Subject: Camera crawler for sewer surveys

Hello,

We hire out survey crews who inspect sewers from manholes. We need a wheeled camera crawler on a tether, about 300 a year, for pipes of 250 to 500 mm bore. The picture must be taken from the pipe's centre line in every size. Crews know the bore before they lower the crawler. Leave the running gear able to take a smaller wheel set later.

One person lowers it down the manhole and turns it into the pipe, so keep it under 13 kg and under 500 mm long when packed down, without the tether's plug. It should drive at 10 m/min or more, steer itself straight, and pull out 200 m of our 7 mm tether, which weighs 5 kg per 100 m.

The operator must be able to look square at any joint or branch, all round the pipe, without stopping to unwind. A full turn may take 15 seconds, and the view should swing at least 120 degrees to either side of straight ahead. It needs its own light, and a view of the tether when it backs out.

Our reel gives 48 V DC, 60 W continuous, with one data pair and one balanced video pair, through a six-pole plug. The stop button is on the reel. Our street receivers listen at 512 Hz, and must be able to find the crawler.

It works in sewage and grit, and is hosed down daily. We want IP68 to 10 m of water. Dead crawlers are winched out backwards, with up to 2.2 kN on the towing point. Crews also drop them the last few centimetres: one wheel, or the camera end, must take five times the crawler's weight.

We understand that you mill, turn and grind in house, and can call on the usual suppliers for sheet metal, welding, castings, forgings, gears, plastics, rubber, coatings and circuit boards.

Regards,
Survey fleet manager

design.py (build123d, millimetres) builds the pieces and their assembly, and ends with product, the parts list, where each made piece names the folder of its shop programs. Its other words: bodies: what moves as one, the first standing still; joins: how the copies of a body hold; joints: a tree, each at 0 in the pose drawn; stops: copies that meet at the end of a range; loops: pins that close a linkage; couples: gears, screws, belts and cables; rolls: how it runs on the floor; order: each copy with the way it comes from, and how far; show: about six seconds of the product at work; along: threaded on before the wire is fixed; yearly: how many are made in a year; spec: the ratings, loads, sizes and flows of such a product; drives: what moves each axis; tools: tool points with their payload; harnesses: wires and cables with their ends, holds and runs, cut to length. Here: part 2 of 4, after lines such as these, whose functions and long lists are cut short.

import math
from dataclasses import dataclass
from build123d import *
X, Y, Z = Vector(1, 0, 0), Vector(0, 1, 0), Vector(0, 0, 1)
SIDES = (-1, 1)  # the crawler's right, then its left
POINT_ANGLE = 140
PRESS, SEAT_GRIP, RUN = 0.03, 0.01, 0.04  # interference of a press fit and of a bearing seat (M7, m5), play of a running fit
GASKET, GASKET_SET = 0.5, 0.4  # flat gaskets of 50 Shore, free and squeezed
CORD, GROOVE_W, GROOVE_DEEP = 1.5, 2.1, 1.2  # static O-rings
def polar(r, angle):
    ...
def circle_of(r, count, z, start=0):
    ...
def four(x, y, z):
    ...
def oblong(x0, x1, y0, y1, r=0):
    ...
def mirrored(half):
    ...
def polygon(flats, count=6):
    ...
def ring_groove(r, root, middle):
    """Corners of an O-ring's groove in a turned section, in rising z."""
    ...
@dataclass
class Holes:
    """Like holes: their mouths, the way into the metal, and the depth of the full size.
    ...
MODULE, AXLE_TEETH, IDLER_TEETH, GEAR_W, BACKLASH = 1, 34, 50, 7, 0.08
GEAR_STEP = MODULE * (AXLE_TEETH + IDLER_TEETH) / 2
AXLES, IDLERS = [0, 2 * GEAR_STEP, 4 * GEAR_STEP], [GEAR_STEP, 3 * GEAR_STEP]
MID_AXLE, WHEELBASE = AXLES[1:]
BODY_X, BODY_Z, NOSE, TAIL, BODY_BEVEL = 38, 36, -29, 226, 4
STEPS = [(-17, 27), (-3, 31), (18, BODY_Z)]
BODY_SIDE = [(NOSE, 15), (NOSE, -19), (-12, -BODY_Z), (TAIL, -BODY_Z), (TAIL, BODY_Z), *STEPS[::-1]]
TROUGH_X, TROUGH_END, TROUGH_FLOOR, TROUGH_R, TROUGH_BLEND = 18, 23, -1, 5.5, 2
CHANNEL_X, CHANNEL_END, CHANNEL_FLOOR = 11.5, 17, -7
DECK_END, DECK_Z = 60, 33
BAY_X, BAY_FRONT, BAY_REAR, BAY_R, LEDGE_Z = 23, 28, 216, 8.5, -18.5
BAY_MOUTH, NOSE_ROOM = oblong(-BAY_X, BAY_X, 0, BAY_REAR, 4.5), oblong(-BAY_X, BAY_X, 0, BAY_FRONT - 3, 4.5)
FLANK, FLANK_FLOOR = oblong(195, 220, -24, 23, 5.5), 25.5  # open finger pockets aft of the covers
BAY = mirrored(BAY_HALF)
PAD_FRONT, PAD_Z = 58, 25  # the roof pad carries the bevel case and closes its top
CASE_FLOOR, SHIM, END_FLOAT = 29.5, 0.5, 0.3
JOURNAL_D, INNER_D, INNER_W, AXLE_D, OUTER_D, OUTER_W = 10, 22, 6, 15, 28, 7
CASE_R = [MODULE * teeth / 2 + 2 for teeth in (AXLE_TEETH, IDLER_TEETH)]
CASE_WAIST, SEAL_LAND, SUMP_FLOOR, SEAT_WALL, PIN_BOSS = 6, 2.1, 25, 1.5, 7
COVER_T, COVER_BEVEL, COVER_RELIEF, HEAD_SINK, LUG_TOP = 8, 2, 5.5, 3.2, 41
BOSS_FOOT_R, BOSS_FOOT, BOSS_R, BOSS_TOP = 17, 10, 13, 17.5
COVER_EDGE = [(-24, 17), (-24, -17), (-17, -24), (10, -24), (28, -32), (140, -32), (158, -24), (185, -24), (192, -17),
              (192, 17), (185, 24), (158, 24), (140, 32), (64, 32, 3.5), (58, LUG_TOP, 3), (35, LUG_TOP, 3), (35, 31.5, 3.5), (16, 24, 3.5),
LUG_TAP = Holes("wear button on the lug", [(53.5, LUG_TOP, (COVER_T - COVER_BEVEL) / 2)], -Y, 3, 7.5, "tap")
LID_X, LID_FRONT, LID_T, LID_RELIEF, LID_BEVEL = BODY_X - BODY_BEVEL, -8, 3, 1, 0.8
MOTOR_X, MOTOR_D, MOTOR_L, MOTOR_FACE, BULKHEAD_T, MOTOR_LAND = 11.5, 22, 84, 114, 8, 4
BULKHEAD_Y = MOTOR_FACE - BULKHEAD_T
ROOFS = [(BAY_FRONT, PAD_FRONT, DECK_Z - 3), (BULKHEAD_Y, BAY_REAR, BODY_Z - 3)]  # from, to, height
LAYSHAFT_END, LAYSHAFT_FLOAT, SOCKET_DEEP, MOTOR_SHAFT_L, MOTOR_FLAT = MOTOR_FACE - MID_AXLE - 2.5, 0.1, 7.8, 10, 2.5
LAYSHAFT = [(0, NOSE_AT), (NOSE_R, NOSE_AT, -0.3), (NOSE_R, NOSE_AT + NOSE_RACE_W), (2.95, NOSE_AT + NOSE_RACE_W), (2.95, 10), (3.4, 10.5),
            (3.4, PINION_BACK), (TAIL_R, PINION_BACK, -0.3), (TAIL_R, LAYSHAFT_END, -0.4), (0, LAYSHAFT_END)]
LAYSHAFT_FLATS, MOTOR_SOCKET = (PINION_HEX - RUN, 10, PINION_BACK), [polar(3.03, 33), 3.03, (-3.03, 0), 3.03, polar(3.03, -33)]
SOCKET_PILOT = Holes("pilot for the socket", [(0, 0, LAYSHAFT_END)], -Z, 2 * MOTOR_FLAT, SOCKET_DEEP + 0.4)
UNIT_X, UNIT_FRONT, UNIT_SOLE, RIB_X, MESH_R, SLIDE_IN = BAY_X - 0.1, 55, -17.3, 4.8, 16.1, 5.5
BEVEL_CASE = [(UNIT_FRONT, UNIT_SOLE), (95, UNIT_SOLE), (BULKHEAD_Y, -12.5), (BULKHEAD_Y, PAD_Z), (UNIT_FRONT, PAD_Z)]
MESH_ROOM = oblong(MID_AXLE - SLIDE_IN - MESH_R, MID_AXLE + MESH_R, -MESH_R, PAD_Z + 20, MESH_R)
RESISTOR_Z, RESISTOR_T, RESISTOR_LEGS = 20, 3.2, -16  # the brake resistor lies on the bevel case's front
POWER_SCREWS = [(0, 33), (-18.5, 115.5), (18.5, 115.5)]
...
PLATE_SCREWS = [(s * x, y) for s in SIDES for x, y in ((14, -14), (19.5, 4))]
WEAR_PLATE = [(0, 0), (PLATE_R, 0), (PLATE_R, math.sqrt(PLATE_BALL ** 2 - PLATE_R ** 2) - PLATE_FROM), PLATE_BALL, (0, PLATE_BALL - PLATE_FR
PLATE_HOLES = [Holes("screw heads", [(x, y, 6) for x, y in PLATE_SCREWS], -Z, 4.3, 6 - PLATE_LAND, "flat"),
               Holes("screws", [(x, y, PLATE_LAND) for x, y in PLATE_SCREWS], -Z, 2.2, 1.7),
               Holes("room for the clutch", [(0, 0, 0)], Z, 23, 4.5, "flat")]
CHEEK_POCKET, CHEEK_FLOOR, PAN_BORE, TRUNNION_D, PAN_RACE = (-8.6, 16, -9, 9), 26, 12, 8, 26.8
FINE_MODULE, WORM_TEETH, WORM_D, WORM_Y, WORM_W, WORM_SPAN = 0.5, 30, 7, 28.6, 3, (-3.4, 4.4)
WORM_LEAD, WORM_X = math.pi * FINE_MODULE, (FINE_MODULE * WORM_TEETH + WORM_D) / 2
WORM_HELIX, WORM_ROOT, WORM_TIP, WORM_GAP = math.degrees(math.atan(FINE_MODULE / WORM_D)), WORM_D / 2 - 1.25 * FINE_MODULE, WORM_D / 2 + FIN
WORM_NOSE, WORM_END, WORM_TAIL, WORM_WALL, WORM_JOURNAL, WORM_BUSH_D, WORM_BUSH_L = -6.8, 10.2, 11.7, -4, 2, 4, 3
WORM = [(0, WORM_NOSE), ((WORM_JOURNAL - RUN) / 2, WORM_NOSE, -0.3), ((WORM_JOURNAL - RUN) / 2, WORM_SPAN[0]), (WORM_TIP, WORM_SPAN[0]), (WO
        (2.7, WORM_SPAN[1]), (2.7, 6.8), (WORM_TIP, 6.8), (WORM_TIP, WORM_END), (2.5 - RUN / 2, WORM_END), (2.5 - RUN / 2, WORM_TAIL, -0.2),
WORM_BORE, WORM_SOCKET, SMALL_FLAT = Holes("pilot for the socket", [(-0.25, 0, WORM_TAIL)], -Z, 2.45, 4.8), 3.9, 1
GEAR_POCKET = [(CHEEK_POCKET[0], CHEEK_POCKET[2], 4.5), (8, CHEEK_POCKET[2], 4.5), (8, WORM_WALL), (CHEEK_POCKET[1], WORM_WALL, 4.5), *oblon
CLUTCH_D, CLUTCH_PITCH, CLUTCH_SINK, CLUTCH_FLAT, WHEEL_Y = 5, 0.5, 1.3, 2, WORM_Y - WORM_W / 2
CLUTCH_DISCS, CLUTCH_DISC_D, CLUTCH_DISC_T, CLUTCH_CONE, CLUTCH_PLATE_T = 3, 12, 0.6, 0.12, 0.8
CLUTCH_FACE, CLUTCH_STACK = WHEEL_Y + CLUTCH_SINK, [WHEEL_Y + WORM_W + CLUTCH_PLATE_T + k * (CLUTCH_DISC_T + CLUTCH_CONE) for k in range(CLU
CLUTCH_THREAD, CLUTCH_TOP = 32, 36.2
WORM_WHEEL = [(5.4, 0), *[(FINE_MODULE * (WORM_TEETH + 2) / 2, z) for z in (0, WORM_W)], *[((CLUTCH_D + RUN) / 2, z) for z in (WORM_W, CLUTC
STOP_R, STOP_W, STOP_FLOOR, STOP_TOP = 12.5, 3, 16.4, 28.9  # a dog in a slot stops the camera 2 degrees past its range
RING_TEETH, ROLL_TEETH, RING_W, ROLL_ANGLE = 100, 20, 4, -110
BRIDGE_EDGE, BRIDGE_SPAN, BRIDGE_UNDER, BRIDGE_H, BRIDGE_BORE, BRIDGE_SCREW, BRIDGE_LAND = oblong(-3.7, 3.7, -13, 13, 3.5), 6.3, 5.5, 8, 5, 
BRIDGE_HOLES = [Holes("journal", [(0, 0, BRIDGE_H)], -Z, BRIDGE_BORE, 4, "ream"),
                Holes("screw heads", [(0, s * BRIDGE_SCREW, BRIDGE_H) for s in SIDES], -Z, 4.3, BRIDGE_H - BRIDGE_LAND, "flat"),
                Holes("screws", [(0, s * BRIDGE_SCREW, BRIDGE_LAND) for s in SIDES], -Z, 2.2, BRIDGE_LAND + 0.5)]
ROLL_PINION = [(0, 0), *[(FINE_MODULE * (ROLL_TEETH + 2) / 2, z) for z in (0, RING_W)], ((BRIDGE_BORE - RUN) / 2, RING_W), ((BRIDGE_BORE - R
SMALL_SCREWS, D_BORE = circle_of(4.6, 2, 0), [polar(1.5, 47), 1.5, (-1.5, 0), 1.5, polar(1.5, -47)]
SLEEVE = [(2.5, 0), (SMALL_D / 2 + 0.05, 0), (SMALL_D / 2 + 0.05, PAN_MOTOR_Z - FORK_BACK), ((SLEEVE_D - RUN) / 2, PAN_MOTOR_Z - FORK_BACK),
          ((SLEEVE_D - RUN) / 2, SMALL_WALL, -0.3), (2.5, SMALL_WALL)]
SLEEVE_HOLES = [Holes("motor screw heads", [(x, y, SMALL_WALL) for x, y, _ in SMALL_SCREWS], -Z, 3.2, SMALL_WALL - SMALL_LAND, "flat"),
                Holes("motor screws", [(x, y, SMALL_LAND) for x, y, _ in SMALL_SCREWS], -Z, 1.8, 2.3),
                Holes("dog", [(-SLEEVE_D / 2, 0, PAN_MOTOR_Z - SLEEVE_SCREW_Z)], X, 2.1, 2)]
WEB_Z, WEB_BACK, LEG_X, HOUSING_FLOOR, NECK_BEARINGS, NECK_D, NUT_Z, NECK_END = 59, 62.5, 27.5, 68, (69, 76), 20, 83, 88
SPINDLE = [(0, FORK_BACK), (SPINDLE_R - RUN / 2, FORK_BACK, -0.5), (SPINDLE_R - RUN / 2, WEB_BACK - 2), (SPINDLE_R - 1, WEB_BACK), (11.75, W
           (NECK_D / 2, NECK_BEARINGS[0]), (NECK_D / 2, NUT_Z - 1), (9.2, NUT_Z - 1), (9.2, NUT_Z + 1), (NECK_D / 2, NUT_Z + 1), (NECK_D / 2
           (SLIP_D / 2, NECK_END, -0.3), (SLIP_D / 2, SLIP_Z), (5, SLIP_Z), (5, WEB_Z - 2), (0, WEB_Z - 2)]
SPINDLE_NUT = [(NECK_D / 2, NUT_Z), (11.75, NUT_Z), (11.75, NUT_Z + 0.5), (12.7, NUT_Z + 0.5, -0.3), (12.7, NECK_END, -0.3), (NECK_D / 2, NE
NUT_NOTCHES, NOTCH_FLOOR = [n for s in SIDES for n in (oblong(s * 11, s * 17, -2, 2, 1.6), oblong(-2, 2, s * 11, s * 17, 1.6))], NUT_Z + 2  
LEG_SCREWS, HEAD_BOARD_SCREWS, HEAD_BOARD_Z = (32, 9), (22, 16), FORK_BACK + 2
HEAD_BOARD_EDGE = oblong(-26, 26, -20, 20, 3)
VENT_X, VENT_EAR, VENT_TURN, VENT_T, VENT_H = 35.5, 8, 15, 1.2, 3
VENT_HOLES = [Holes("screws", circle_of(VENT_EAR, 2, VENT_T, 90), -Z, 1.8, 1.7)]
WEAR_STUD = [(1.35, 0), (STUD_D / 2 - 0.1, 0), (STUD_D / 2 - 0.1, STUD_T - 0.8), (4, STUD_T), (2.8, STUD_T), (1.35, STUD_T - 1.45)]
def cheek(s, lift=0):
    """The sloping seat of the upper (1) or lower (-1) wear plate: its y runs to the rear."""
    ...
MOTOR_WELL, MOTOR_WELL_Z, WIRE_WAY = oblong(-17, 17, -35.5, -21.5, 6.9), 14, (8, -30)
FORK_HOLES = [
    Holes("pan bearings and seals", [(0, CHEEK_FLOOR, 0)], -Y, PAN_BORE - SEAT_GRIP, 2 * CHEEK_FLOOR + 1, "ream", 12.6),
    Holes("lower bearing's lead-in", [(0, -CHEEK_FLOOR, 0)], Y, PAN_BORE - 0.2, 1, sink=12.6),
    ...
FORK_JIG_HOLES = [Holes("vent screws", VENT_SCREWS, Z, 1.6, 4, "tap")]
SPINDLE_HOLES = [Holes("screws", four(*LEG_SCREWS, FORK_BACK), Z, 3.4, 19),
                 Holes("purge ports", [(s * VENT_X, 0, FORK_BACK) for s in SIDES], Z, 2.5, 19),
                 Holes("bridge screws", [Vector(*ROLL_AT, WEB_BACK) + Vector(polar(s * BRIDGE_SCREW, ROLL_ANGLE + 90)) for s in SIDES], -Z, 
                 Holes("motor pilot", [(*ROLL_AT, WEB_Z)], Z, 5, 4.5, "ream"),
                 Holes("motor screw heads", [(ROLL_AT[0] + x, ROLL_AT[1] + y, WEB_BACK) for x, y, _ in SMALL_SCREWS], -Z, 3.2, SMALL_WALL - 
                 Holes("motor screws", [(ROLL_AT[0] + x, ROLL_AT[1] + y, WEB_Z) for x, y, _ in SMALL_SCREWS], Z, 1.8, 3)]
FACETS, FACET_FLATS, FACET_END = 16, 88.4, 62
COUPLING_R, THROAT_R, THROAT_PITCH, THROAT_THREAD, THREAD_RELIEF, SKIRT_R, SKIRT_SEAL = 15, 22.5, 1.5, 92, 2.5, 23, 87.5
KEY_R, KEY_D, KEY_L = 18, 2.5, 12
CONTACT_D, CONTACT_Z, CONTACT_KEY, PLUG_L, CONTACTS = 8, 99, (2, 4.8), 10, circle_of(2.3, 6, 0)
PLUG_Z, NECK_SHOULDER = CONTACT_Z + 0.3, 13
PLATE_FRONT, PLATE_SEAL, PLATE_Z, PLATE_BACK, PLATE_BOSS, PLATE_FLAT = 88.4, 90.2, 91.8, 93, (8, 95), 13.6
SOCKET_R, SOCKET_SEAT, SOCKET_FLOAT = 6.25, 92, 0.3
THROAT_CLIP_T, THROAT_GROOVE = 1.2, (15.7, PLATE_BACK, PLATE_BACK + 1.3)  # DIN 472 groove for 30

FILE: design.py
STEM_PLATE = [(SOCKET_R, PLATE_FRONT + 0.8), (SOCKET_R + 0.45, PLATE_FRONT), (NECK_SHOULDER - RUN / 2, PLATE_FRONT, -0.2),
              *ring_groove(NECK_SHOULDER - RUN / 2, NECK_SHOULDER - GROOVE_DEEP, PLATE_SEAL), (NECK_SHOULDER - RUN / 2, PLATE_Z),
              (COUPLING_R, PLATE_Z), (COUPLING_R, PLATE_BACK), (PLATE_BOSS[0], PLATE_BACK), (*PLATE_BOSS, -0.3),
              *[((CONTACT_D + SOCKET_FLOAT) / 2, z) for z in (PLATE_BOSS[1], SOCKET_SEAT)], (SOCKET_R, SOCKET_SEAT)]
BACK_CONE, BACK_ANGLE = (41, 70), 40


def back_cone(r):
    return r, BACK_CONE[1] + (BACK_CONE[0] - r) * math.tan(math.radians(BACK_ANGLE))


HOUSING = [(ROLL_SEAL_R, SEAM_Z + 0.5, -0.4), (HEAD_R, SEAM_Z + 0.5, -0.6), (HEAD_R, 30), (45.2, 31.2), (45.2, FACET_END), BACK_CONE, back_cone(SKIRT_R - RUN),
           *ring_groove(SKIRT_R - RUN, SKIRT_R - GROOVE_DEEP, SKIRT_SEAL), (SKIRT_R - RUN, THROAT_THREAD - THREAD_RELIEF),
           (THROAT_R - 1.15, THROAT_THREAD - THREAD_RELIEF), (THROAT_R - 1.15, THROAT_THREAD), (THROAT_R, THROAT_THREAD), (THROAT_R, HEAD_END, -1),
           (COUPLING_R + 0.6, HEAD_END), (COUPLING_R, HEAD_END - 1.2), (COUPLING_R, PLATE_BACK), (NECK_SHOULDER + 0.45, PLATE_BACK), (NECK_SHOULDER + 0.45, PLATE_Z),
           (NECK_SHOULDER, PLATE_Z - 0.8), (NECK_SHOULDER, NUT_Z), (16, NUT_Z), (16, HOUSING_FLOOR, -0.3),
           (37, HOUSING_FLOOR), (GUIDE_LAND, FACET_END), (GUIDE_LAND, ROLL_SEAL_Z + ROLL_SEAL_W), (ROLL_SEAL_R, ROLL_SEAL_Z + ROLL_SEAL_W)]
HEAD_PORT, HEAD_PORT_FACE, HEAD_VALVE_BODY = back_cone(32), 0.7, 5  # the head's own valves, sheltered on its back


def head_port(s, lift=0):
    """The seat of the head's fill valve (-1) or relief valve (1)."""
    along, out = polar(1, s * BACK_ANGLE)
    return Plane((s * HEAD_PORT[0], 0, HEAD_PORT[1]), Y, (out, 0, along)).offset(lift - HEAD_PORT_FACE)


# Roll clutch: a wave spring presses the ring gear against the flange of a fixed hub with 430 N.
# Its two greased faces slip at 2 N m, which is the gearhead's peak and 140 MPa in the pinion's teeth
RING_Z, RING_BORE_R, HUB_FLANGE_R, HUB_FLANGE_T = HOUSING_FLOOR - RING_W, 21.5, 24, 1
WAVE_BORE, WAVE_D, WAVE_T, WAVES = 43.5, 50.5, 1.8, 4  # 4.1 high when free, 3.2 as fitted
BRIDGE_WAY = (RING_BORE_R, 35.8, HOUSING_FLOOR, WEB_BACK + BRIDGE_H + 0.7)
RING_SCREWS, HUB_FACE = circle_of(18.75, 3, HOUSING_FLOOR, 90), RING_Z - HUB_FLANGE_T
HOUSING_HOLES = [Holes("hub screws", RING_SCREWS, Z, 2.5, 8.5, "tap"),
                 Holes("key", [(0, KEY_R, HEAD_END)], -Z, KEY_D + 0.1, 8.2, sink=3.1),
                 *[h for s in SIDES for h in (Holes("valve face", [head_port(s, HEAD_PORT_FACE).origin], -head_port(s).z_dir, 13, HEAD_PORT_FACE, "flat"),
                                              Holes("valve", [head_port(s).origin], -head_port(s).z_dir, 6, HEAD_VALVE_BODY + 0.5, "tap", fine=VALVE_PITCH))]]
RING_GEAR = oblong(RING_BORE_R, FINE_MODULE * (RING_TEETH + 2) / 2, RING_Z, HOUSING_FLOOR)
GEAR_HUB = [(13, HUB_FACE), (HUB_FLANGE_R, HUB_FACE), (HUB_FLANGE_R, RING_Z), (RING_BORE_R - RUN, RING_Z), (RING_BORE_R - RUN, HOUSING_FLOOR, -0.3),
            (16 - RUN, HOUSING_FLOOR), (16 - RUN, NECK_BEARINGS[0]), (14.5, NECK_BEARINGS[0]), (14.5, HOUSING_FLOOR), (13, HOUSING_FLOOR)]
# Magnets in the gear hub and in the camera's back pass Hall sensors on the head board: the zero of each axis, measured behind gears and clutch
ROLL_MAGNET, ROLL_MAGNET_R, PAN_MAGNET, INDEX_R, INDEX_ANGLE, PAN_MAGNET_Z = (6, 4), 17.3, (10, 5), 19.5, 170, 22.3
HUB_HOLES = [Holes("screws", [(x, y, HUB_FACE) for x, y, _ in RING_SCREWS], Z, 2.7, 6, sink=5.6),
             Holes("magnet", [(*polar(ROLL_MAGNET_R, INDEX_ANGLE), HUB_FACE)], Z, ROLL_MAGNET[0] + 0.1, ROLL_MAGNET[1], "flat")]
COUPLING_Z, COUPLING_SEAL, COUPLING_BACK, COLLAR_R, COLLAR_END, WAIST_R, COUPLING_WELL = 94.5, 96.7, HEAD_END + COLLAR_T, 21.6, HEAD_END + 2, 20, (11.5, 96)
COUPLING = [(CONTACT_D / 2, COUPLING_WELL[1], -0.5), COUPLING_WELL, (COUPLING_WELL[0], COUPLING_Z), (COUPLING_R - RUN / 2, COUPLING_Z, -0.5),
            *ring_groove(COUPLING_R - RUN / 2, COUPLING_R - GROOVE_DEEP, COUPLING_SEAL),
            (COUPLING_R - RUN / 2, HEAD_END), (COLLAR_R, HEAD_END), (COLLAR_R, COLLAR_END), (WAIST_R, COLLAR_END), (WAIST_R, COUPLING_BACK, -0.3),
            (STEM_ROOT, COUPLING_BACK), (STEM_ROOT, COUPLING_BACK + GROOVE_W), ((STEM_D - RUN) / 2, COUPLING_BACK + GROOVE_W), ((STEM_D - RUN) / 2, COUPLING_BACK + STEM_L, -0.7),
            (STEM_BORE / 2, COUPLING_BACK + STEM_L, -1), (STEM_BORE / 2, PLUG_Z + PLUG_L), (CONTACT_D / 2, PLUG_Z + PLUG_L)]
COUPLING_HOLES = [Holes("key", [(0, KEY_R, COUPLING_BACK)], -Z, KEY_D - 2 * SEAT_GRIP, COLLAR_T + 1, "ream"),
                  Holes("dog", [(-STEM_D / 2, 0, COUPLING_BACK + STEM_DOG)], X, 2.55, 2.2)]
LOCK_RING_R, LOCK_RING_Z, LOCK_RING_GRIP, LOCK_THREAD = 25.2, (85.6, COUPLING_BACK - 0.5), (49, 12), (THROAT_THREAD + 0.3, COLLAR_END - THREAD_RELIEF)
LOCK_RING = [(SKIRT_R, LOCK_THREAD[0]), (SKIRT_R, LOCK_RING_Z[0] + 0.9), (SKIRT_R + 0.5, LOCK_RING_Z[0]), *[(LOCK_RING_R, z, -0.5) for z in LOCK_RING_Z],
             (WAIST_R + 0.15, LOCK_RING_Z[1]), (WAIST_R + 0.15, COLLAR_END),
             (THROAT_R + 0.2, COLLAR_END), (THROAT_R + 0.2, LOCK_THREAD[1]), *[(THROAT_R, z) for z in LOCK_THREAD[::-1]]]

# ---- Camera block, in the head's frame.
BLOCK_X, BLOCK_Y, BLOCK_FRONT, BLOCK_ROUND = 29, 18.5, -15, 5
ROOM_Y, ROOM_END = 11.5, 9
BLOCK_ROOM = oblong(-25, 25, -ROOM_Y, ROOM_Y, 4.5)
PORT_AT, PORT_D, PORT_SEAL_T, PORT_M, PORT_PITCH = -8.5, 11, 1, 5, 0.5
FACE_BACK, FACE_FRONT, FACE_FLAT, WING_ANGLE, WING_BEVEL_AT = BLOCK_FRONT - GASKET_SET, -27.5, 12.5, 20, 6.7
FACE_SCREWS, FACE_SEAT, BEZEL_SCREWS, MODULE_EAR = (14, 14.5), -24, (7.5, 14.8), 12.5
BEZEL_X, BEZEL_Y, BEZEL_R, BEZEL_T, LENS_R, GLASS_T, GLASS_Z = 10.8, 18, 13.5, 2.5, 11, 2, -26.5
WINDOW_AT, WINDOW_W, WINDOW_H, WINDOW_R, WINDOW_T, WINDOW_PLAY, LAMP_X = 9, 11, 25, 5, 2, 0.3, 20.3
SCALLOP, SCALLOP_DEEP, WINDOW_PIP = oblong(-8.3, 2, -11, 11, 4.5), 0.8, Holes("pip", [(0, 0, WINDOW_T)], -Z, 1.5, 0.4)
GLASS_SEAL_R = 9.5  # the glass lies on the lands at both sides of this groove
LAMP_EDGE, LAMP_HOLE, MODULE_SOCKET = oblong(-24.5, 24.5, -11, 11, 4.5), 15, 7
LENS_RING = [(10, FACE_FRONT - 2.2), (LENS_R - 0.05, FACE_FRONT - 2.2), (LENS_R - 0.05, FACE_FRONT), (11.9, FACE_FRONT), (11.9, GLASS_Z), (8.8, GLASS_Z)]
# Both trunnions are piloted in one reamed bore, pushed in against a feeler, and locked by a screw on a flat.
# A cone leads each through its seal; the shallow flat starts in that cone and runs out in a radius, so no step meets the lips
TRUNNION_TIP = (TRUNNION_D / 2 - 0.8, ROOM_Y - 2)
TRUNNION = [TRUNNION_TIP, (TRUNNION_D / 2 - 0.01, ROOM_Y), (TRUNNION_D / 2 - 0.01, PAN_RACE + 0.05), (4.75, PAN_RACE + 0.05), (4.75, WHEEL_Y), (5.15, WHEEL_Y), (5.15, CLUTCH_FACE)]
TRUNNION_BORE, TRUNNION_SCREW_Y, POST_FLAT = 4, 13.7, (CLUTCH_FLAT, WHEEL_Y + WORM_W - 0.2, CLUTCH_TOP)
TRUNNION_FLAT = (3.7, TRUNNION_TIP[1], 18.7, 4)
DRIVE_TRUNNION = [(0, TRUNNION_TIP[1]), *TRUNNION, (CLUTCH_D / 2, CLUTCH_FACE), (CLUTCH_D / 2, CLUTCH_TOP, -0.35), (0, CLUTCH_TOP)]
WIRE_TRUNNION = [(TRUNNION_BORE / 2, TRUNNION_TIP[1], -0.4), *TRUNNION, (TRUNNION_BORE / 2, CLUTCH_FACE, -0.8)]
BLOCK_HOLES = [Holes("trunnions", [(0, BLOCK_Y, 0)], -Y, TRUNNION_D, 2 * BLOCK_Y + 1, "ream", TRUNNION_D + 0.6),
               Holes("trunnion screws", [(0, s * TRUNNION_SCREW_Y, BLOCK_FRONT) for s in SIDES], Z, 2.5, 12.5, "tap"),
               Holes("magnet", [(0, 0, ROOM_END)], Z, PAN_MAGNET[0] + 0.1, PAN_MAGNET_Z + PAN_MAGNET[1] - ROOM_END, "bottom"),
               *[h for s in SIDES for h in (Holes("port's seal", [(s * BLOCK_X, 0, PORT_AT)], X * -s, PORT_D, PORT_SEAL_T, "flat"),
                                            Holes("port", [(s * (BLOCK_X - PORT_SEAL_T), 0, PORT_AT)], X * -s, PORT_M, 4.5, "tap", fine=PORT_PITCH))],
               Holes("face screws", four(*FACE_SCREWS, BLOCK_FRONT), Z, 2, 6, "tap")]
FACE_HOLES = [Holes("window seat", [(0, 0, FACE_FRONT)], Z, 24, GLASS_Z + GLASS_T - FACE_FRONT, "flat"),
              Holes("lens way", [(0, 0, FACE_FRONT)], Z, 15, 12.6, "flat"),
              Holes("screw heads", four(*FACE_SCREWS, FACE_FRONT), Z, 5.4, FACE_SEAT - FACE_FRONT, "flat"),
              Holes("screws", four(*FACE_SCREWS, FACE_SEAT), Z, 2.2, 9.1),
              Holes("bezel screws", four(*BEZEL_SCREWS, FACE_FRONT), Z, 2, 4.5, "tap"),
              Holes("module screws", [(s * MODULE_EAR, 0, FACE_BACK) for s in SIDES], -Z, 2, 5.2, "tap")]
BEZEL_HOLES = [Holes("lens ring", [(0, 0, BEZEL_T)], -Z, 2 * LENS_R, 3, "flat", 2 * LENS_R + 1),
               Holes("screws", four(*BEZEL_SCREWS, BEZEL_T), -Z, 2.2, 3, sink=4.48)]


def wing(s):
    """The slanted face beside the lens, with its origin in the middle of the lamp window."""
    along = Vector(s * math.cos(math.radians(WING_ANGLE)), 0, math.sin(math.radians(WING_ANGLE)))
    return Plane(Vector(s * FACE_FLAT, 0, FACE_FRONT) + along * WINDOW_AT, along, Y.cross(along) * s)


# ---- Plugs: the net on each pin in turn
TETHER_VOLTS = 48
SUPPLY_PINS, SIGNAL_PINS, RAIL_PINS, SONDE_PINS, BRAKE_PINS = "+48V GND", "LINE_A LINE_B VID_P VID_N", "+24V GND +12V GND", "SONDE GND", "+24V BRAKE"
NECK_PINS, REAR_PINS, CAMERA_PINS, LAMP_PINS = "+12V GND A B VID_F VGND", "+12V VGND VID_R", "CAM_+12V VGND VID_F", "CAM_+12V LAMP"


def motor_pins(axis):
    return f"{axis}_M1 {axis}_M2 +3V3 GND {axis}_HA {axis}_HB"


# ---- Features that many pieces share
SUB = Mode.SUBTRACT
SIDE_VIEW = Plane.YZ  # sketches in y and z
PLAN_VIEW = Plane.XZ  # head sketches in x and z, and sections of turned pieces


def outline(corners, plane=Plane.XY):
    """A sketch through corners (x, y). A third number rounds the corner, or chamfers it if negative; a lone number is the radius of an arc to the next corner."""
    with BuildSketch(plane) as sketch:
        with BuildLine():
            last, radius = corners[0][:2], 0
            for corner in [*corners[1:], corners[0]]:
                if not isinstance(corner, tuple):
                    radius = corner
                    continue
                RadiusArc(last, corner[:2], -radius) if radius else Line(last, corner[:2])
                last, radius = corner[:2], 0
        make_face()
        for x, y, size in (c for c in corners if isinstance(c, tuple) and len(c) == 3 and c[2]):
            (fillet if size > 0 else chamfer)(sketch.vertices().sort_by_distance((x, y, 0))[0], abs(size))
    return sketch.sketch


def prism(corners, start, end, plane=Plane.XY, mode=Mode.ADD):
    extrude(outline(corners, plane.offset(start)), end - start, dir=plane.z_dir, mode=mode)


def turned(section, mode=Mode.ADD):
    revolve(outline(section, PLAN_VIEW), Axis.Z, mode=mode)


def drill(*sets):
    for holes in sets:
        d, depth = holes.pilot
        point = 0 if holes.kind in ("bottom", "flat", "seat") else d / 2 / math.tan(math.radians(POINT_ANGLE / 2))
        mouth = [(holes.sink / 2, 0), (holes.d / 2, (holes.sink - holes.d) / 2)] if holes.sink else [(holes.d / 2, 0)]
        below = [(d / 2, holes.depth), (d / 2, depth)] if d < holes.d else []
        with BuildPart() as tool:
            turned([(0, 0), *mouth, (holes.d / 2, holes.depth), *below, (0, depth + point)])
        with Locations(*[Plane(at, z_dir=holes.way) for at in holes.at]):
            add(tool.part, mode=SUB)


def flats(across, start, end, count=6):
    """Mills flats all round a turned piece."""
    with BuildSketch(Plane.XY.offset(start)) as waste:
        Circle(across)
        Polygon(*polygon(across, count), align=None, mode=SUB)
    extrude(waste.sketch, end - start, mode=SUB)


def flat(height, start, end, run_out=0):
    """Mills one flat, on the +x side of a turned piece."""
    prism([(height, start), (height + 5, start), (height + 5, end), (height, end, run_out)], -5, 5, PLAN_VIEW, SUB)


def keyed(play, start, end, mode=Mode.ADD):
    """The round of the head's contact inserts with its key, smaller by play."""
    width, reach = CONTACT_KEY
    turned(oblong(0, (CONTACT_D - play) / 2, start, end), mode)
    prism(oblong(0, reach - play / 2, (play - width) / 2, (width - play) / 2), start, end, mode=mode)


def trough(half, end, floor):
    with BuildPart() as room:
        prism(oblong(-half, half, NOSE - 10, end, TROUGH_R), floor, BODY_Z)
        fillet(room.edges().group_by(Axis.Z)[0], TROUGH_BLEND)
    add(room.part, mode=SUB)


def gear_case(grow):
    """Corners of the waisted line round the five gears of one side."""
    small, large = (r + CASE_WAIST for r in CASE_R)
    along = (GEAR_STEP ** 2 + small ** 2 - large ** 2) / (2 * GEAR_STEP)
    high, waist, lower = math.sqrt(small ** 2 - along ** 2), CASE_WAIST - grow, []
    for k in range(4):
        hub = Vector(k * GEAR_STEP + (GEAR_STEP - along if k % 2 else along), -high)
        a, b = (hub + (Vector(j * GEAR_STEP, 0) - hub).normalized() * waist for j in (k, k + 1))
        lower += [CASE_R[k % 2] + grow, (a.X, a.Y), -waist, (b.X, b.Y)]
    end = CASE_R[0] + grow
    upper = [(c[0], -c[1]) if isinstance(c, tuple) else c for c in lower[::-1]]
    return [(-end, 0), *lower, end, (WHEELBASE + end, 0), end, *upper]


def bay_line(grow):
    return oblong(-BAY_X - grow, BAY_X + grow, -grow, BAY_REAR + grow, BAY_MOUTH[0][2] + grow)


def tooth(module, teeth, backlash):
    """One involute flank from root to tip: radius, and angle from the tooth's middle in degrees."""
    pitch = module * teeth / 2
    base, root, tip = pitch * math.cos(math.radians(20)), pitch - 1.25 * module, pitch + module
    involute = lambda r: math.tan(math.acos(min(base / r, 1))) - math.acos(min(base / r, 1))
    half = (math.pi * module / 2 - backlash) / (2 * pitch) + involute(pitch)
    return [(r, math.degrees(half - involute(r))) for r in ([root] if root < base - 0.1 else []) + [base if root < base - 0.1 else root, pitch, tip]]


def gear_outline(module, teeth, z=0):
    flank = tooth(module, teeth, BACKLASH * module)
    with BuildSketch(Plane.XY.offset(z)) as sketch:
        edges = []
        for k in range(teeth):
            rise, fall = ([polar(r, 360 * k / teeth + s * a) for r, a in flank] for s in SIDES)
            for points in (rise, fall):
                edges += [Edge.make_three_point_arc(*points[-3:])] + ([Edge.make_line(*points[:2])] if len(points) > 3 else [])
            edges += [Edge.make_line(rise[-1], fall[-1]), Edge.make_line(fall[0], polar(flank[0][0], 360 * (k + 1) / teeth - flank[0][1]))]
        add(Face(Wire.combine(edges)[0]))
    return sketch.sketch


def made_of(section, *holes):
    with BuildPart() as piece:
        turned(section)
        drill(*holes)
    return piece.part


def flat_piece(edge, thickness, holes=(), windows=()):
    """Cut from sheet. holes: (x, y, d)."""
    with BuildPart() as piece:
        prism(edge, 0, thickness)
        for window in windows:
            prism(window, 0, thickness, mode=SUB)
        for x, y, d in holes:
            with Locations((x, y, thickness)):
                Hole(d / 2)
    return piece.part


# ---- Tractor
def make_body():
    with BuildPart() as body:
        prism(BODY_SIDE, -BODY_X, BODY_X, SIDE_VIEW)
        ends = body.edges().group_by(Axis.X)
        chamfer(ends[0] + ends[-1], BODY_BEVEL)
        for (_, tread), (riser, _) in zip(STEPS, STEPS[1:]):
            prism(oblong(-BODY_X, BODY_X, NOSE, riser), tread, BODY_Z, mode=SUB)
        prism(oblong(-TROUGH_X, TROUGH_X, 0, DECK_END, TROUGH_R), DECK_Z, BODY_Z, mode=SUB)
        trough(TROUGH_X, TROUGH_END, TROUGH_FLOOR)
        trough(CHANNEL_X, CHANNEL_END, CHANNEL_FLOOR)
        # Electronics bay, open below
        prism(BAY_MOUTH, -BODY_Z, LEDGE_Z, mode=SUB)
        prism(NOSE_ROOM, LEDGE_Z, NOSE_ROOF, mode=SUB)
        prism(BAY, LEDGE_Z, PAD_Z, mode=SUB)
        for front, rear, roof in ROOFS:
            with BuildPart(mode=SUB):
                prism(BAY, PAD_Z, roof)
                prism(oblong(-BAY_X, BAY_X, front, rear, BAY_R), PAD_Z, roof, mode=Mode.INTERSECT)
        extrude(groove(bay_line, Plane.XY.offset(-BODY_Z)), GROOVE_DEEP, dir=Z, mode=SUB)
        # Gear cases with their seal grooves
        for s in SIDES:
            prism(gear_case(0), s * CASE_FLOOR, s * BODY_X, SIDE_VIEW, SUB)
            extrude(sump(INNER_D, SIDE_VIEW.offset(s * CASE_FLOOR)), CASE_FLOOR - SUMP_FLOOR, dir=X * -s, mode=SUB)
            prism(FLANK, s * FLANK_FLOOR, s * BODY_X, SIDE_VIEW, SUB)
            extrude(groove(gear_case, SIDE_VIEW.offset(s * BODY_X)), GROOVE_DEEP, dir=X * -s, mode=SUB)
        drill(*BODY_HOLES, PAD_HOLES)
    return body.part


def sump(seat, plane=Plane.XY):
    """Room for grease beside the gears, round the bosses of bearings and pins."""
    with BuildSketch(plane) as room:
        add(outline(gear_case(0)))
        for places, r in ((AXLES, seat / 2 + SEAT_WALL), (IDLERS, PIN_BOSS)):
            with Locations(*[(y, 0) for y in places]):
                Circle(r, mode=SUB)
    return room.sketch


def groove(line, plane):
    with BuildSketch(plane) as band:
        add(outline(line(SEAL_LAND + GROOVE_W / 2)))
        add(outline(line(SEAL_LAND - GROOVE_W / 2)), mode=SUB)
    return band.sketch


def make_left_cover():
    with BuildPart() as cover:
        prism(COVER_EDGE, 0, COVER_T)
        chamfer(cover.edges().group_by(Axis.Z)[-1], COVER_BEVEL)
        with Locations(*[(y, 0) for y in AXLES]):
            for r, top in ((BOSS_FOOT_R, BOSS_FOOT), (BOSS_R, BOSS_TOP)):
                Cylinder(r, top, align=(Align.CENTER, Align.CENTER, Align.MIN))
        extrude(sump(OUTER_D), COVER_RELIEF, dir=Z, mode=SUB)
        drill(*COVER_HOLES, LUG_TAP)
    return cover.part


def make_right_cover():
    left = make_left_cover()
    with BuildPart() as cover:
        add(left)
        mirror(about=Plane.XZ, mode=Mode.REPLACE)
    return cover.part


def make_belly_lid():
    with BuildPart() as lid:
        prism(oblong(-LID_X, LID_X, LID_FRONT, TAIL, 5), -LID_T, 0)
        chamfer(lid.edges().group_by(Axis.Z)[0], LID_BEVEL)
        prism(BAY_MOUTH, -LID_RELIEF, 0, mode=SUB)
        drill(*LID_HOLES)
    return lid.part


def make_bulkhead():
    with BuildPart() as bulkhead:
        prism(BULKHEAD_SIDE, -UNIT_X, UNIT_X, SIDE_VIEW)
        for s in SIDES:  # the stop lip clears the pad's round corners
            prism(oblong(s * (BAY_X - BAY_R), s * BAY_X, BULKHEAD_Y, MOTOR_FACE), PAD_Z, BODY_Z, mode=SUB)
        drill(*BULKHEAD_HOLES)
    return bulkhead.part


def make_bevel_case():
    with BuildPart() as case:
        prism(BEVEL_CASE, -UNIT_X, UNIT_X, SIDE_VIEW)
        for s in SIDES:
            prism(MESH_ROOM, s * RIB_X, s * BAY_X, SIDE_VIEW, SUB)
        drill(*BEVEL_CASE_HOLES)
    return case.part


def make_layshaft():
    with BuildPart() as shaft:
        turned(LAYSHAFT)
        flats(*LAYSHAFT_FLATS)
        drill(SOCKET_PILOT)
        prism(MOTOR_SOCKET, LAYSHAFT_END - SOCKET_DEEP, LAYSHAFT_END, mode=SUB)
    return shaft.part


def make_tow_eye():
    with BuildPart() as eye:
        prism(TOW_EDGE, -TOW_T / 2, TOW_T / 2)
        drill(*TOW_HOLES)
    return eye.part


def axle(section, hexagons):
    with BuildPart() as shaft:
        turned(section)
        for hexagon in hexagons:
            flats(*hexagon)
        drill(AXLE_TAP)
    return shaft.part


def make_stub_axle():
    return axle(STUB_AXLE, AXLE_FLATS)


def make_drive_axle():
    return axle(DRIVE_AXLE, [*AXLE_FLATS, BEVEL_FLATS])


def make_axle_gear():
    with BuildPart() as gear:
        extrude(gear_outline(MODULE, AXLE_TEETH), GEAR_W, dir=Z)
        prism(polygon(GEAR_HEX), 0, GEAR_W, mode=SUB)
        drill(GEAR_HOLES)
    return gear.part


def make_idler_gear():
    with BuildPart() as gear:
        extrude(gear_outline(MODULE, IDLER_TEETH), GEAR_W, dir=Z)
        Hole(IDLER_BORE / 2)
        drill(IDLER_HOLES)
    return gear.part


def make_idler_bush():
    return made_of(IDLER_BUSH)

def make_wheel_spacer():
    with BuildPart() as spacer:
        turned(SPACER)
        prism(polygon(WHEEL_HEX), HUB_AT, WELL_AT, mode=SUB)
        drill(*SPACER_HOLES)
    return spacer.part


def make_axle_cap():
    return made_of(AXLE_CAP)


def make_wheel_rim():
    return made_of(RIM, *RIM_HOLES)


def make_wheel_disc():
    return made_of(DISC, *DISC_HOLES)


def make_tyre():
    (r0, z0), (r1, z1) = CROWN_END, BEVEL_END
    with BuildPart() as gap:
        prism([(r0 + 1, z0 - TREAD_DEEP - 1), (r0 + 1, z1 + 1), (r1, z1 + 1), (r1, z1 - TREAD_DEEP)], -TREAD_GAP / 2, TREAD_GAP / 2, PLAN_VIEW)
    with BuildPart() as tyre:
        turned(TYRE)
        with PolarLocations(0, TREADS):
            add(gap.part, mode=SUB)
    return tyre.part


def make_valve_cap():
    return made_of(VALVE_CAP, CAP_TAP)


def board(edge, screws, d=2.7):
    return flat_piece(edge, BOARD_T, [(x, y, d) for x, y, *_ in screws])


def make_power_board():
    return board(POWER_EDGE, POWER_SCREWS)


def make_control_board():
    return board(CONTROL_EDGE, CONTROL_SCREWS)


# ---- Elevator
def make_elevator_base():
    y, z = FRONT_PIVOT
    half = EYE_R + 1.5
    boss = [(HUMP_X, y - 20), (HUMP_X, y - half, 6.5), (BOSS_X, y - half, 1), (BOSS_X, y + half, 1), (HUMP_X, y + half, 6.5), (HUMP_X, y + 20)]
    with BuildPart() as base:
        prism(HUMP, FLANGE_TOP, HUMP_TOP)
        fillet(base.edges().group_by(Axis.Z)[-1], HUMP_ROUND)
        prism(mirrored(boss), FLANGE_TOP, z + EYE_R)
        prism(oblong(-BODY_X, BODY_X, 0, TAIL + 5), BODY_Z, FLANGE_TOP)
        fillet(base.faces().filter_by(Plane.XY).sort_by(Axis.Z)[1].inner_wires()[0].edges(), HUMP_ROUND)
        prism(BASE_FLANGE, BODY_Z, HUMP_TOP, mode=Mode.INTERSECT)
        prism(SPRING_ROOM, BODY_Z, SLOT_TOP, mode=SUB)
        prism(DRAIN, BODY_Z, DRAIN_TOP, mode=SUB)
        drill(*BASE_HOLES)
    return base.part


def link_outline(length=LINK_L):
    with BuildSketch() as sketch:
        Rectangle(length, LINK_W, align=(Align.MIN, Align.CENTER))
        with Locations((0, 0), (length, 0)):
            Circle(EYE_R)
        fillet([v for v in sketch.vertices() if abs(abs(v.Y) - LINK_W / 2) < 0.01], EYE_R)
    return sketch.sketch


def rear_link_outline():
    first = LOCK_ANGLE - 180
    start, middle, end = (polar(QUADRANT_R, first + a) for a in (-QUADRANT_SPARE, LIFT_MAX / 2, LIFT_MAX + QUADRANT_SPARE))
    with BuildSketch() as sketch:
        add(link_outline())
        add(outline([(-EYE_R, 0), (2 * LOCK_ARM, 0), start, QUADRANT_R, middle, QUADRANT_R, (*end, 3)]))
        with BuildLine(mode=Mode.PRIVATE) as slot:
            CenterArc((0, 0), LOCK_ARM, first - 5, LIFT_MAX + 10)
        SlotArc(slot.wire(), LOCK_SLOT, mode=SUB)
    return sketch.sketch


def make_rear_link():
    with BuildPart() as link:
        extrude(rear_link_outline(), LINK_T, dir=Z)
        drill(*REAR_LINK_HOLES)
    return link.part


def make_front_link():
    skew, outer = LINK_T / 2 * math.tan(math.radians(JOG_ANGLE / 2)), JOG_R + LINK_T
    edge_on = [(-LINK_W, JOG), (JOG_AT - skew, JOG, JOG_R), (JOG_END - skew, 0, outer), (LINK_L + LINK_W, 0), (LINK_L + LINK_W, LINK_T),
               (JOG_END + skew, LINK_T, JOG_R), (JOG_AT + skew, JOG + LINK_T, outer), (-LINK_W, JOG + LINK_T)]
    with BuildPart() as link:
        extrude(link_outline(), JOG + LINK_T)
        prism(edge_on, -LINK_W, LINK_W, PLAN_VIEW, Mode.INTERSECT)
        prism(polygon(SHAFT_HEX), JOG, JOG + LINK_T, mode=SUB)
        drill(*FRONT_LINK_HOLES[1:])
    return link.part


def tie_bar(width):
    with BuildPart() as bar:
        Box(width, BAR_T, 2 * LINK_X)
        drill(*BAR_HOLES)
    return bar.part


def make_cross_bar():
    return tie_bar(BAR_W)


def make_link_web():
    return tie_bar(WEB_W)


def make_lift_shaft():
    with BuildPart() as shaft:
        turned(LIFT_SHAFT)
        for hexagon in SHAFT_FLATS:
            flats(*hexagon)
        drill(*SHAFT_TAPS, CROSS_PIN)
    return shaft.part


def make_crank():
    hub, eye = CRANK_HUB, CRANK_EYE
    lean = 90 - math.degrees(math.asin((hub - eye) / CRANK_L))
    (a, b), (c, d) = polar(hub, lean), polar(eye, lean)
    with BuildPart() as crank:
        prism([(-hub, 0), hub, (a, -b), (CRANK_L + c, -d), eye, (CRANK_L + c, d), (a, b), hub], -CRANK_W / 2, CRANK_W / 2)
        prism(oblong(CLEVIS_AT, CRANK_L + hub, -hub, hub), -CLEVIS / 2, CLEVIS / 2, mode=SUB)
        drill(*CRANK_HOLES, CROSS_PIN)
    return crank.part


def make_pivot_pin():
    return made_of(PIVOT_PIN, *PIN_TAPS)


def make_cross_tube():
    return made_of(CROSS_TUBE)


def make_pivot_bush():
    return made_of(PIVOT_BUSH)


def make_shaft_bush():
    return made_of(SHAFT_BUSH)


def make_friction_bush():
    return made_of(FRICTION_BUSH)


def make_pivot_spacer():
    return made_of(PIVOT_SPACER)


def brow_path(side=Plane.XY):
    with BuildLine(side, mode=Mode.PRIVATE) as path:
        FilletPolyline(*BROW_LINE, radius=BROW_R)
    return path.wire()


def brow_bevel(side):
    """Chamfers brow and top on one side of the carrier; the chamfer runs out in the cutter's cone."""
    size, (foot, top, _) = CARRIER_BEVEL, [side.from_local_coords(p) for p in BROW_LINE]
    sweep(outline([(size, 0), (0, size), (-size, 0), (0, -size)], Plane(foot, side.z_dir, top - foot)), brow_path(side), mode=SUB)
    revolve(outline([(0, size), (size, 0), (0, -size)], Plane(foot, side.x_dir, side.y_dir)), Axis(foot, side.z_dir), mode=SUB)


def make_carrier():
    with BuildPart() as carrier:
        prism(CARRIER_SIDE, -CARRIER_X, CARRIER_X, SIDE_VIEW)
        for s in SIDES:
            brow_bevel(SIDE_VIEW.offset(s * CARRIER_X))
        prism(SIDE_SEAT, CARRIER_SPLIT, CARRIER_X, SIDE_VIEW, SUB)
        prism(DUCT, DUCT_FLOOR, CARRIER_SPLIT, SIDE_VIEW, SUB)
        drill(*CARRIER_HOLES)
    return carrier.part


def carrier_cover_outline():
    with BuildSketch() as sketch:
        add(outline(SIDE_SEAT))
        offset(amount=-SIDE_PLAY)
        add(outline(CARRIER_SIDE), mode=Mode.INTERSECT)
    return sketch.sketch


def make_carrier_cover():
    with BuildPart() as cover:
        extrude(carrier_cover_outline(), SIDE_T, dir=Z)
        brow_bevel(Plane.XY.offset(SIDE_T))
        drill(*SIDE_HOLES)
    return cover.part


def make_carrier_gasket():
    with BuildPart() as gasket:
        extrude(carrier_cover_outline(), GASKET, dir=Z)
        prism(DUCT, 0, GASKET, mode=SUB)
        with Locations(*CARRIER_SCREWS):
            Hole(SIDE_HOLES[0].d / 2)
    return gasket.part


def make_skid_plate():
    with BuildPart() as skid:
        prism(oblong(-SKID_X, SKID_X, -SKID_L / 2, SKID_L / 2, 5), 0, SKID_T)
        drill(*SKID_HOLES)
    return skid.part


# ---- Head
def make_head_coupling():
    width, reach = CONTACT_KEY
    with BuildPart() as coupling:
        turned(COUPLING)
        prism(oblong(0, reach, -width / 2, width / 2), COUPLING_Z, COUPLING_BACK + STEM_L, mode=SUB)
        drill(*COUPLING_HOLES)
    return coupling.part


def make_lock_ring():
    with BuildPart() as ring:
        turned(LOCK_RING)
        flats(LOCK_RING_GRIP[0], *LOCK_RING_Z, LOCK_RING_GRIP[1])
    return ring.part


def stem_plate_edge(play=0):
    with BuildSketch() as sketch:
        Circle(COUPLING_R - 0.05 - play)
        add(outline(oblong(PLATE_FLAT - play, 20, -20, 20)), mode=SUB)
        fillet([v for v in sketch.vertices() if abs(v.Y) > 1], 3.5 - play)
    return sketch.sketch


def make_stem_plate():  # its flat holds the slip ring's socket in line with the key
    with BuildPart() as plate:
        turned(STEM_PLATE)
        extrude(stem_plate_edge(0.1), HEAD_END, mode=Mode.INTERSECT)
        keyed(-SOCKET_FLOAT, SOCKET_SEAT, HEAD_END, SUB)
    return plate.part


def make_head_housing():
    with BuildPart() as housing:
        turned(HOUSING)
        flats(FACET_FLATS, SEAM_Z, HOUSING_FLOOR, FACETS)
        for recess in (BRIDGE_WAY, (0, *GUIDE_GROOVE), (0, *THROAT_GROOVE)):
            turned(oblong(*recess), SUB)
        extrude(Pos(0, 0, PLATE_Z) * stem_plate_edge(), PLATE_BACK - PLATE_Z, mode=SUB)
        drill(*HOUSING_HOLES)
    return housing.part


def make_ring_gear():
    with BuildPart() as gear:
        extrude(gear_outline(FINE_MODULE, RING_TEETH, RING_Z), RING_W, dir=Z)
        turned(oblong(0, RING_BORE_R, RING_Z, HOUSING_FLOOR), SUB)
    return gear.part


def make_gear_hub():  # its spigot retains the neck bearings
    return made_of(GEAR_HUB, *HUB_HOLES)


def make_roll_pinion():
    with BuildPart() as gear:
        extrude(gear_outline(FINE_MODULE, ROLL_TEETH), RING_W, dir=Z)
        turned([(0, RING_W), *ROLL_PINION[3:]])
        prism(D_BORE, 0, ROLL_PINION[-1][1], mode=SUB)
    return gear.part


def make_pinion_bridge():
    with BuildPart() as bridge:
        prism(BRIDGE_EDGE, 0, BRIDGE_H)
        prism(oblong(-5, 5, -BRIDGE_SPAN, BRIDGE_SPAN), 0, BRIDGE_UNDER, mode=SUB)
        drill(*BRIDGE_HOLES)
    return bridge.part


def make_spindle():
    with BuildPart() as spindle:
        turned(SPINDLE)
        prism(oblong(-LEG_X, LEG_X, -HEAD_R, HEAD_R), FORK_BACK, WEB_Z, mode=SUB)
        drill(*SPINDLE_HOLES)
    return spindle.part


def make_spindle_nut():
    with BuildPart() as nut:
        turned(SPINDLE_NUT)
        for notch in NUT_NOTCHES:
            prism(notch, NOTCH_FLOOR, NECK_END, mode=SUB)
    return nut.part


def cheek_pocket(s):
    return GEAR_POCKET if s > 0 else oblong(*CHEEK_POCKET, 4.5)


def make_fork():
    with BuildPart() as fork:
        turned(FORK)
        prism(mirrored([(GAP_Y, FORK_TIP), (GAP_Y, SHOULDER_Z, SHOULDER_BLEND)]), -50, 50, SIDE_VIEW, SUB)
        revolve(outline([(0, -SWING_Y), (SWING_R, -SWING_Y, SWING_BLEND), (SWING_R, SWING_Y, SWING_BLEND), (0, SWING_Y)]), Axis.Y, mode=SUB)
        for s in SIDES:
            with BuildSketch(PLAN_VIEW.offset(s * GAP_Y)):
                add(outline(oblong(-49, 49, -40, SEAM_Z)))
                add(outline(CHEEK_EDGE), mode=SUB)
            extrude(amount=s * HEAD_R, mode=SUB)
            prism(oblong(-35, 35, -35, PLATE_END + 0.2), 0, 15, cheek(s), SUB)
            prism(cheek_pocket(s), -s * CHEEK_FLOOR, -s * HEAD_R, PLAN_VIEW, SUB)
        prism(MOTOR_WELL, MOTOR_WELL_Z, FORK_BACK, mode=SUB)
        drill(*FORK_HOLES, *FORK_JIG_HOLES)
    return fork.part


def make_wear_plate():
    with BuildPart() as plate:
        turned(WEAR_PLATE)
        split(bisect_by=Plane.XZ.offset(-PLATE_END))
        drill(*PLATE_HOLES)
    return plate.part


def make_cheek_gasket():
    x0, x1, z0, z1 = CHEEK_POCKET
    corner = math.sqrt(PLATE_R ** 2 - PLATE_END ** 2)
    y0, y1 = ((z - cheek(1).origin.Z) / cheek(1).y_dir.Z for z in (z0, z1))
    return flat_piece([(0, -PLATE_R), PLATE_R, (corner, PLATE_END), (-corner, PLATE_END), PLATE_R], GASKET,
                      [(x, y, 2.2) for x, y in PLATE_SCREWS], [oblong(x0, x1, y0, y1, 4.5)])


def make_wear_stud():
    return made_of(WEAR_STUD)


def vent_outline():
    with BuildSketch() as sketch:
        Circle(5.2)
        SlotCenterToCenter(2 * VENT_EAR, 4.6, rotation=90)
        fillet([v for v in sketch.vertices() if 1 < abs(v.Y) < 6], 2.2)
    return sketch.sketch


def make_vent_cap():
    with BuildPart() as cap:
        extrude(vent_outline(), VENT_T)
        turned([(0, VENT_T), (3.5, VENT_T), (3.5, VENT_H, -0.6), (0, VENT_H)])
        drill(*VENT_HOLES)
    return cap.part


def make_vent_gasket():
    with BuildPart() as gasket:
        extrude(vent_outline(), GASKET)
        drill(*VENT_HOLES)
    return gasket.part


def make_worm():  # right-handed, one start
    mouth = WORM_GAP / 2 + (WORM_TIP + 0.1 - WORM_ROOT) * math.tan(math.radians(20))
    gap = [(WORM_ROOT, -WORM_GAP / 2), (WORM_TIP + 0.1, -mouth), (WORM_TIP + 0.1, mouth), (WORM_ROOT, WORM_GAP / 2)]
    with BuildPart() as turn:
        with BuildLine() as path:
            Helix(WORM_LEAD, WORM_LEAD, WORM_D / 2)
        sweep(outline(gap, PLAN_VIEW), path.line, is_frenet=True)
    with BuildPart() as worm:
        turned(WORM)
        drill(WORM_BORE)
        prism(D_BORE, WORM_TAIL - WORM_SOCKET, WORM_TAIL, mode=SUB)
        for k in range(-3, 3):
            with Locations(Pos(0, 0, (k + 0.25) * WORM_LEAD) * Rot(0, 0, 90)):
                add(turn.part, mode=SUB, clean=False)
    return worm.part


def make_worm_wheel():
    twist = math.degrees(WORM_W * math.tan(math.radians(WORM_HELIX)) / (FINE_MODULE * WORM_TEETH / 2))
    teeth = gear_outline(FINE_MODULE, WORM_TEETH).face()
    with BuildPart() as wheel:
        add(Solid.extrude_linear_with_rotation(teeth, (0, 0, 0), (0, 0, WORM_W), twist))
        turned([(0, 0), WORM_WHEEL[0], *WORM_WHEEL[:2:-1], (0, WORM_W)], SUB)
    return wheel.part


def make_motor_sleeve():
    return made_of(SLEEVE, *SLEEVE_HOLES)


def trunnion(section, *seats):
    with BuildPart() as piece:
        turned(section)
        for seat in seats:
            flat(*seat)
    return piece.part


def make_clutch_plate():
    with BuildPart() as plate:
        turned(oblong(CLUTCH_D / 2 + 0.1, CLUTCH_DISC_D / 2 + 0.2, 0, CLUTCH_PLATE_T))
        prism(oblong(CLUTCH_FLAT + 0.1, 3, -2, 2), 0, CLUTCH_PLATE_T)
    return plate.part

def make_drive_trunnion():
    return trunnion(DRIVE_TRUNNION, TRUNNION_FLAT, POST_FLAT)


def make_wire_trunnion():
    return trunnion(WIRE_TRUNNION, TRUNNION_FLAT)


def stop_slot(plane=Plane.XY):
    with BuildSketch(plane) as slot:
        with BuildLine(mode=Mode.PRIVATE) as middle:
            CenterArc((0, 0), STOP_R, 180 - (PAN_MAX + 1), 2 * (PAN_MAX + 1))
        SlotArc(middle.wire(), STOP_W)
    return slot.sketch


def make_camera_housing():
    with BuildPart() as block:
        prism([(-BLOCK_X, BLOCK_FRONT), (BLOCK_X, BLOCK_FRONT), (BLOCK_X, 0), BLOCK_X, (0, BLOCK_X), BLOCK_X, (-BLOCK_X, 0)], -BLOCK_Y, BLOCK_Y, PLAN_VIEW)
        fillet([e for e in block.edges() if abs(e.center().Y) > BLOCK_Y - 0.1 and e.center().Z > BLOCK_FRONT + 0.1], BLOCK_ROUND)
        prism(BLOCK_ROOM, BLOCK_FRONT, ROOM_END, mode=SUB)
        extrude(stop_slot(PLAN_VIEW.offset(-BLOCK_Y)), BLOCK_Y - STOP_FLOOR, dir=-Y, mode=SUB)
        drill(*BLOCK_HOLES)
    return block.part


def make_face_plate():
    with BuildPart() as face:
        prism(oblong(-BLOCK_X, BLOCK_X, -BLOCK_Y, BLOCK_Y, BLOCK_ROUND), FACE_FRONT, FACE_BACK)
        for s in SIDES:
            prism(oblong(-WINDOW_AT - 2, 15, -20, 20), 0, 10, wing(s), SUB)
            prism([(WING_BEVEL_AT, 0), (WING_BEVEL_AT + 5, -5), (WING_BEVEL_AT + 5, 0)], -20, 20, Plane(wing(s).origin, wing(s).x_dir, -wing(s).y_dir), SUB)
            prism(window_edge(WINDOW_PLAY), -WINDOW_T, 0, wing(s), SUB)
            prism(SCALLOP, -SCALLOP_DEEP, 0, wing(s), SUB)
            prism(light_way(s), FACE_FRONT, FACE_BACK, mode=SUB)
        turned(oblong(GLASS_SEAL_R - GROOVE_W / 2, GLASS_SEAL_R + GROOVE_W / 2, FACE_FRONT, GLASS_Z + GLASS_T + GROOVE_DEEP), SUB)
        drill(*FACE_HOLES)
    return face.part


def light_way(s):
    """Its bright walls are the lamp's reflector."""
    return oblong(s * LAMP_X - 3.5, s * LAMP_X + 3.5, -10, 10, 2.7)


def window_edge(play=0):
    return oblong(-WINDOW_W / 2 - play, WINDOW_W / 2 + play, -WINDOW_H / 2 - play, WINDOW_H / 2 + play, WINDOW_R + play)


def make_lamp_window():
    with BuildPart() as window:
        prism(window_edge(), 0, WINDOW_T)
        drill(WINDOW_PIP)
    return window.part


def make_face_gasket():
    return flat_piece(oblong(-BLOCK_X, BLOCK_X, -BLOCK_Y, BLOCK_Y, BLOCK_ROUND), GASKET, four(*FACE_SCREWS, 2.2), [BLOCK_ROOM])


def make_bezel():
    with BuildPart() as bezel:
        with BuildSketch() as sketch:
            RectangleRounded(2 * BEZEL_X, 2 * BEZEL_Y, 1.5)
            Circle(BEZEL_R)
            fillet([v for v in sketch.vertices() if 1 < abs(v.Y) < LENS_R], 3.5)
        extrude(amount=BEZEL_T)
        drill(*BEZEL_HOLES)
    return bezel.part


def make_lens_ring():
    return made_of(LENS_RING)


def make_head_board():
    return board(HEAD_BOARD_EDGE, four(*HEAD_BOARD_SCREWS, 0))


def make_lamp_board():
    return flat_piece(LAMP_EDGE, BOARD_T, [(0, 0, LAMP_HOLE), *[(s * MODULE_EAR, 0, 2.2) for s in SIDES]])


# ---- Bought parts
CAP_HEAD = {1.6: 3, 2: 3.8, 2.5: 4.5, 3: 5.5, 4: 7, 6: 10}


def fastener(head, d, length, top, key):
    with BuildPart() as screw:
        turned([(0, -length), (d / 2, -length, -0.1 * d), *head, (0, top)])
        prism(polygon(key), top - 0.4 * d, top, mode=SUB)
    return screw.part


def make_cap_screw(d, length):  # ISO 4762
    return fastener([(d / 2, 0), (CAP_HEAD[d] / 2, 0), (CAP_HEAD[d] / 2, d, -0.1 * d)], d, length, d, 0.8 * d)


def make_sunk_screw(d, length):  # ISO 10642
    return fastener([(d / 2, -0.62 * d), (1.12 * d, 0)], d, length, 0, 0.65 * d)


def make_button_screw(d, length):  # ISO 7380
    return fastener([(d / 2, 0), (0.95 * d, 0), (0.95 * d, 0.08 * d), d, (0.39 * d, 0.55 * d)], d, length, 0.55 * d, 0.62 * d)


def make_set_screw(d, length):  # ISO 4026
    return fastener([(d / 2, 0)], d, length, 0, d / 2)


def make_dog_screw(d, length, dog, reach):  # ISO 4028
    with BuildPart() as screw:
        turned([(0, -length), (dog / 2, -length), (dog / 2, reach - length), (d / 2, reach - length), (d / 2, 0), (0, 0)])
        prism(polygon(d / 2), -0.4 * d, 0, mode=SUB)
    return screw.part


def make_flush_relief(length):  # it vents through its key socket
    return fastener([(3, 0), (5.5, 0), (5.5, 2.2, -0.3)], 6, length, 2.2, 4)


def make_brow_relief():
    with BuildPart() as valve:
        turned([(0, -5), (4, -5, -0.4), (4, 0), (7, 0), (7, 6), 11, (0, 8.5)])
        prism(polygon(3), 6, 9, mode=SUB)
    return valve.part


def make_port_plug():
    return fastener([(PORT_M / 2, 0), (4, 0), (4, 1, -0.3)], PORT_M, 4, 1, 2.5)


def make_coach_bolt():  # DIN 603 M6 x 65
    with BuildPart() as bolt:
        turned([(0, -65), (3, -65, -0.6), (3, 0), (8, 0), (8, 0.5), 13, (0, 3.3)])
        prism(oblong(-3.05, 3.05, -3.05, 3.05, 0.5), -SQUARE_L, 0)
    return bolt.part


def make_nut(d, across, height):
    with BuildPart() as nut:
        prism(polygon(across), 0, height)
        Hole(d / 2)
    return nut.part


def make_worm_bush():
    bore, seat = WORM_JOURNAL / 2, WORM_BUSH_D / 2
    return made_of([(bore, -WORM_BUSH_L), (seat, -WORM_BUSH_L, -0.2), (seat, 0), (seat + 0.5, 0), (seat + 0.5, 0.5), (bore, 0.5)])


def make_brake_resistor():  # TO-220, about its screw hole
    with BuildPart() as resistor:
        prism(oblong(-5.2, 5.2, -13, 3.2), 0, RESISTOR_T)
        for s in SIDES:
            prism(oblong(s * 2.1, s * 2.9, RESISTOR_LEGS, -13), RESISTOR_T - 1.1, RESISTOR_T - 0.5)
        Hole(1.6)
    return resistor.part


def make_ring(bore, outside, width):
    return made_of(oblong(bore / 2, outside / 2, 0, width))


def make_dowel(d, length):  # ISO 2338, or ISO 8745 without its three grooves
    return made_of([(0, 0), (d / 2, 0, -0.1 * d), (d / 2, length, -0.1 * d), (0, length)])


def make_disc_spring(bore, outside, t, cone):  # DIN 2093, as fitted
    return made_of([(bore / 2, cone), (outside / 2, 0), (outside / 2, t), (bore / 2, t + cone)])


def make_lock_nut():  # ISO 7040 M6
    with BuildPart() as nut:
        prism(polygon(10), 0, 5.2)
        turned([(0, 5.2), (4.7, 5.2), (4, 7), (0, 7)])
        Hole(3)
    return nut.part


def make_circlip(root, back, lug, eye, t, gap):
    """DIN 471 as it lies in its groove, or DIN 472 if the widths of back and lugs are negative. gap: degrees from its middle to each eye."""
    eyes = [polar(root + lug / 2, s * gap) for s in SIDES]
    with BuildPart() as clip:
        with BuildSketch():
            edge, seat = Pos(-back / 4, 0) * Circle(root + 0.75 * back, mode=Mode.PRIVATE), Circle(root, mode=Mode.PRIVATE)
            add(edge - seat if back > 0 else seat - edge)
            add(outline([(0, 0), *[polar(2 * root, s * gap) for s in SIDES]]), mode=SUB)
            with Locations(*eyes):
                Circle(abs(lug) / 2 - 0.05)
                Circle(eye / 2, mode=SUB)
        extrude(amount=t)
    return clip.part
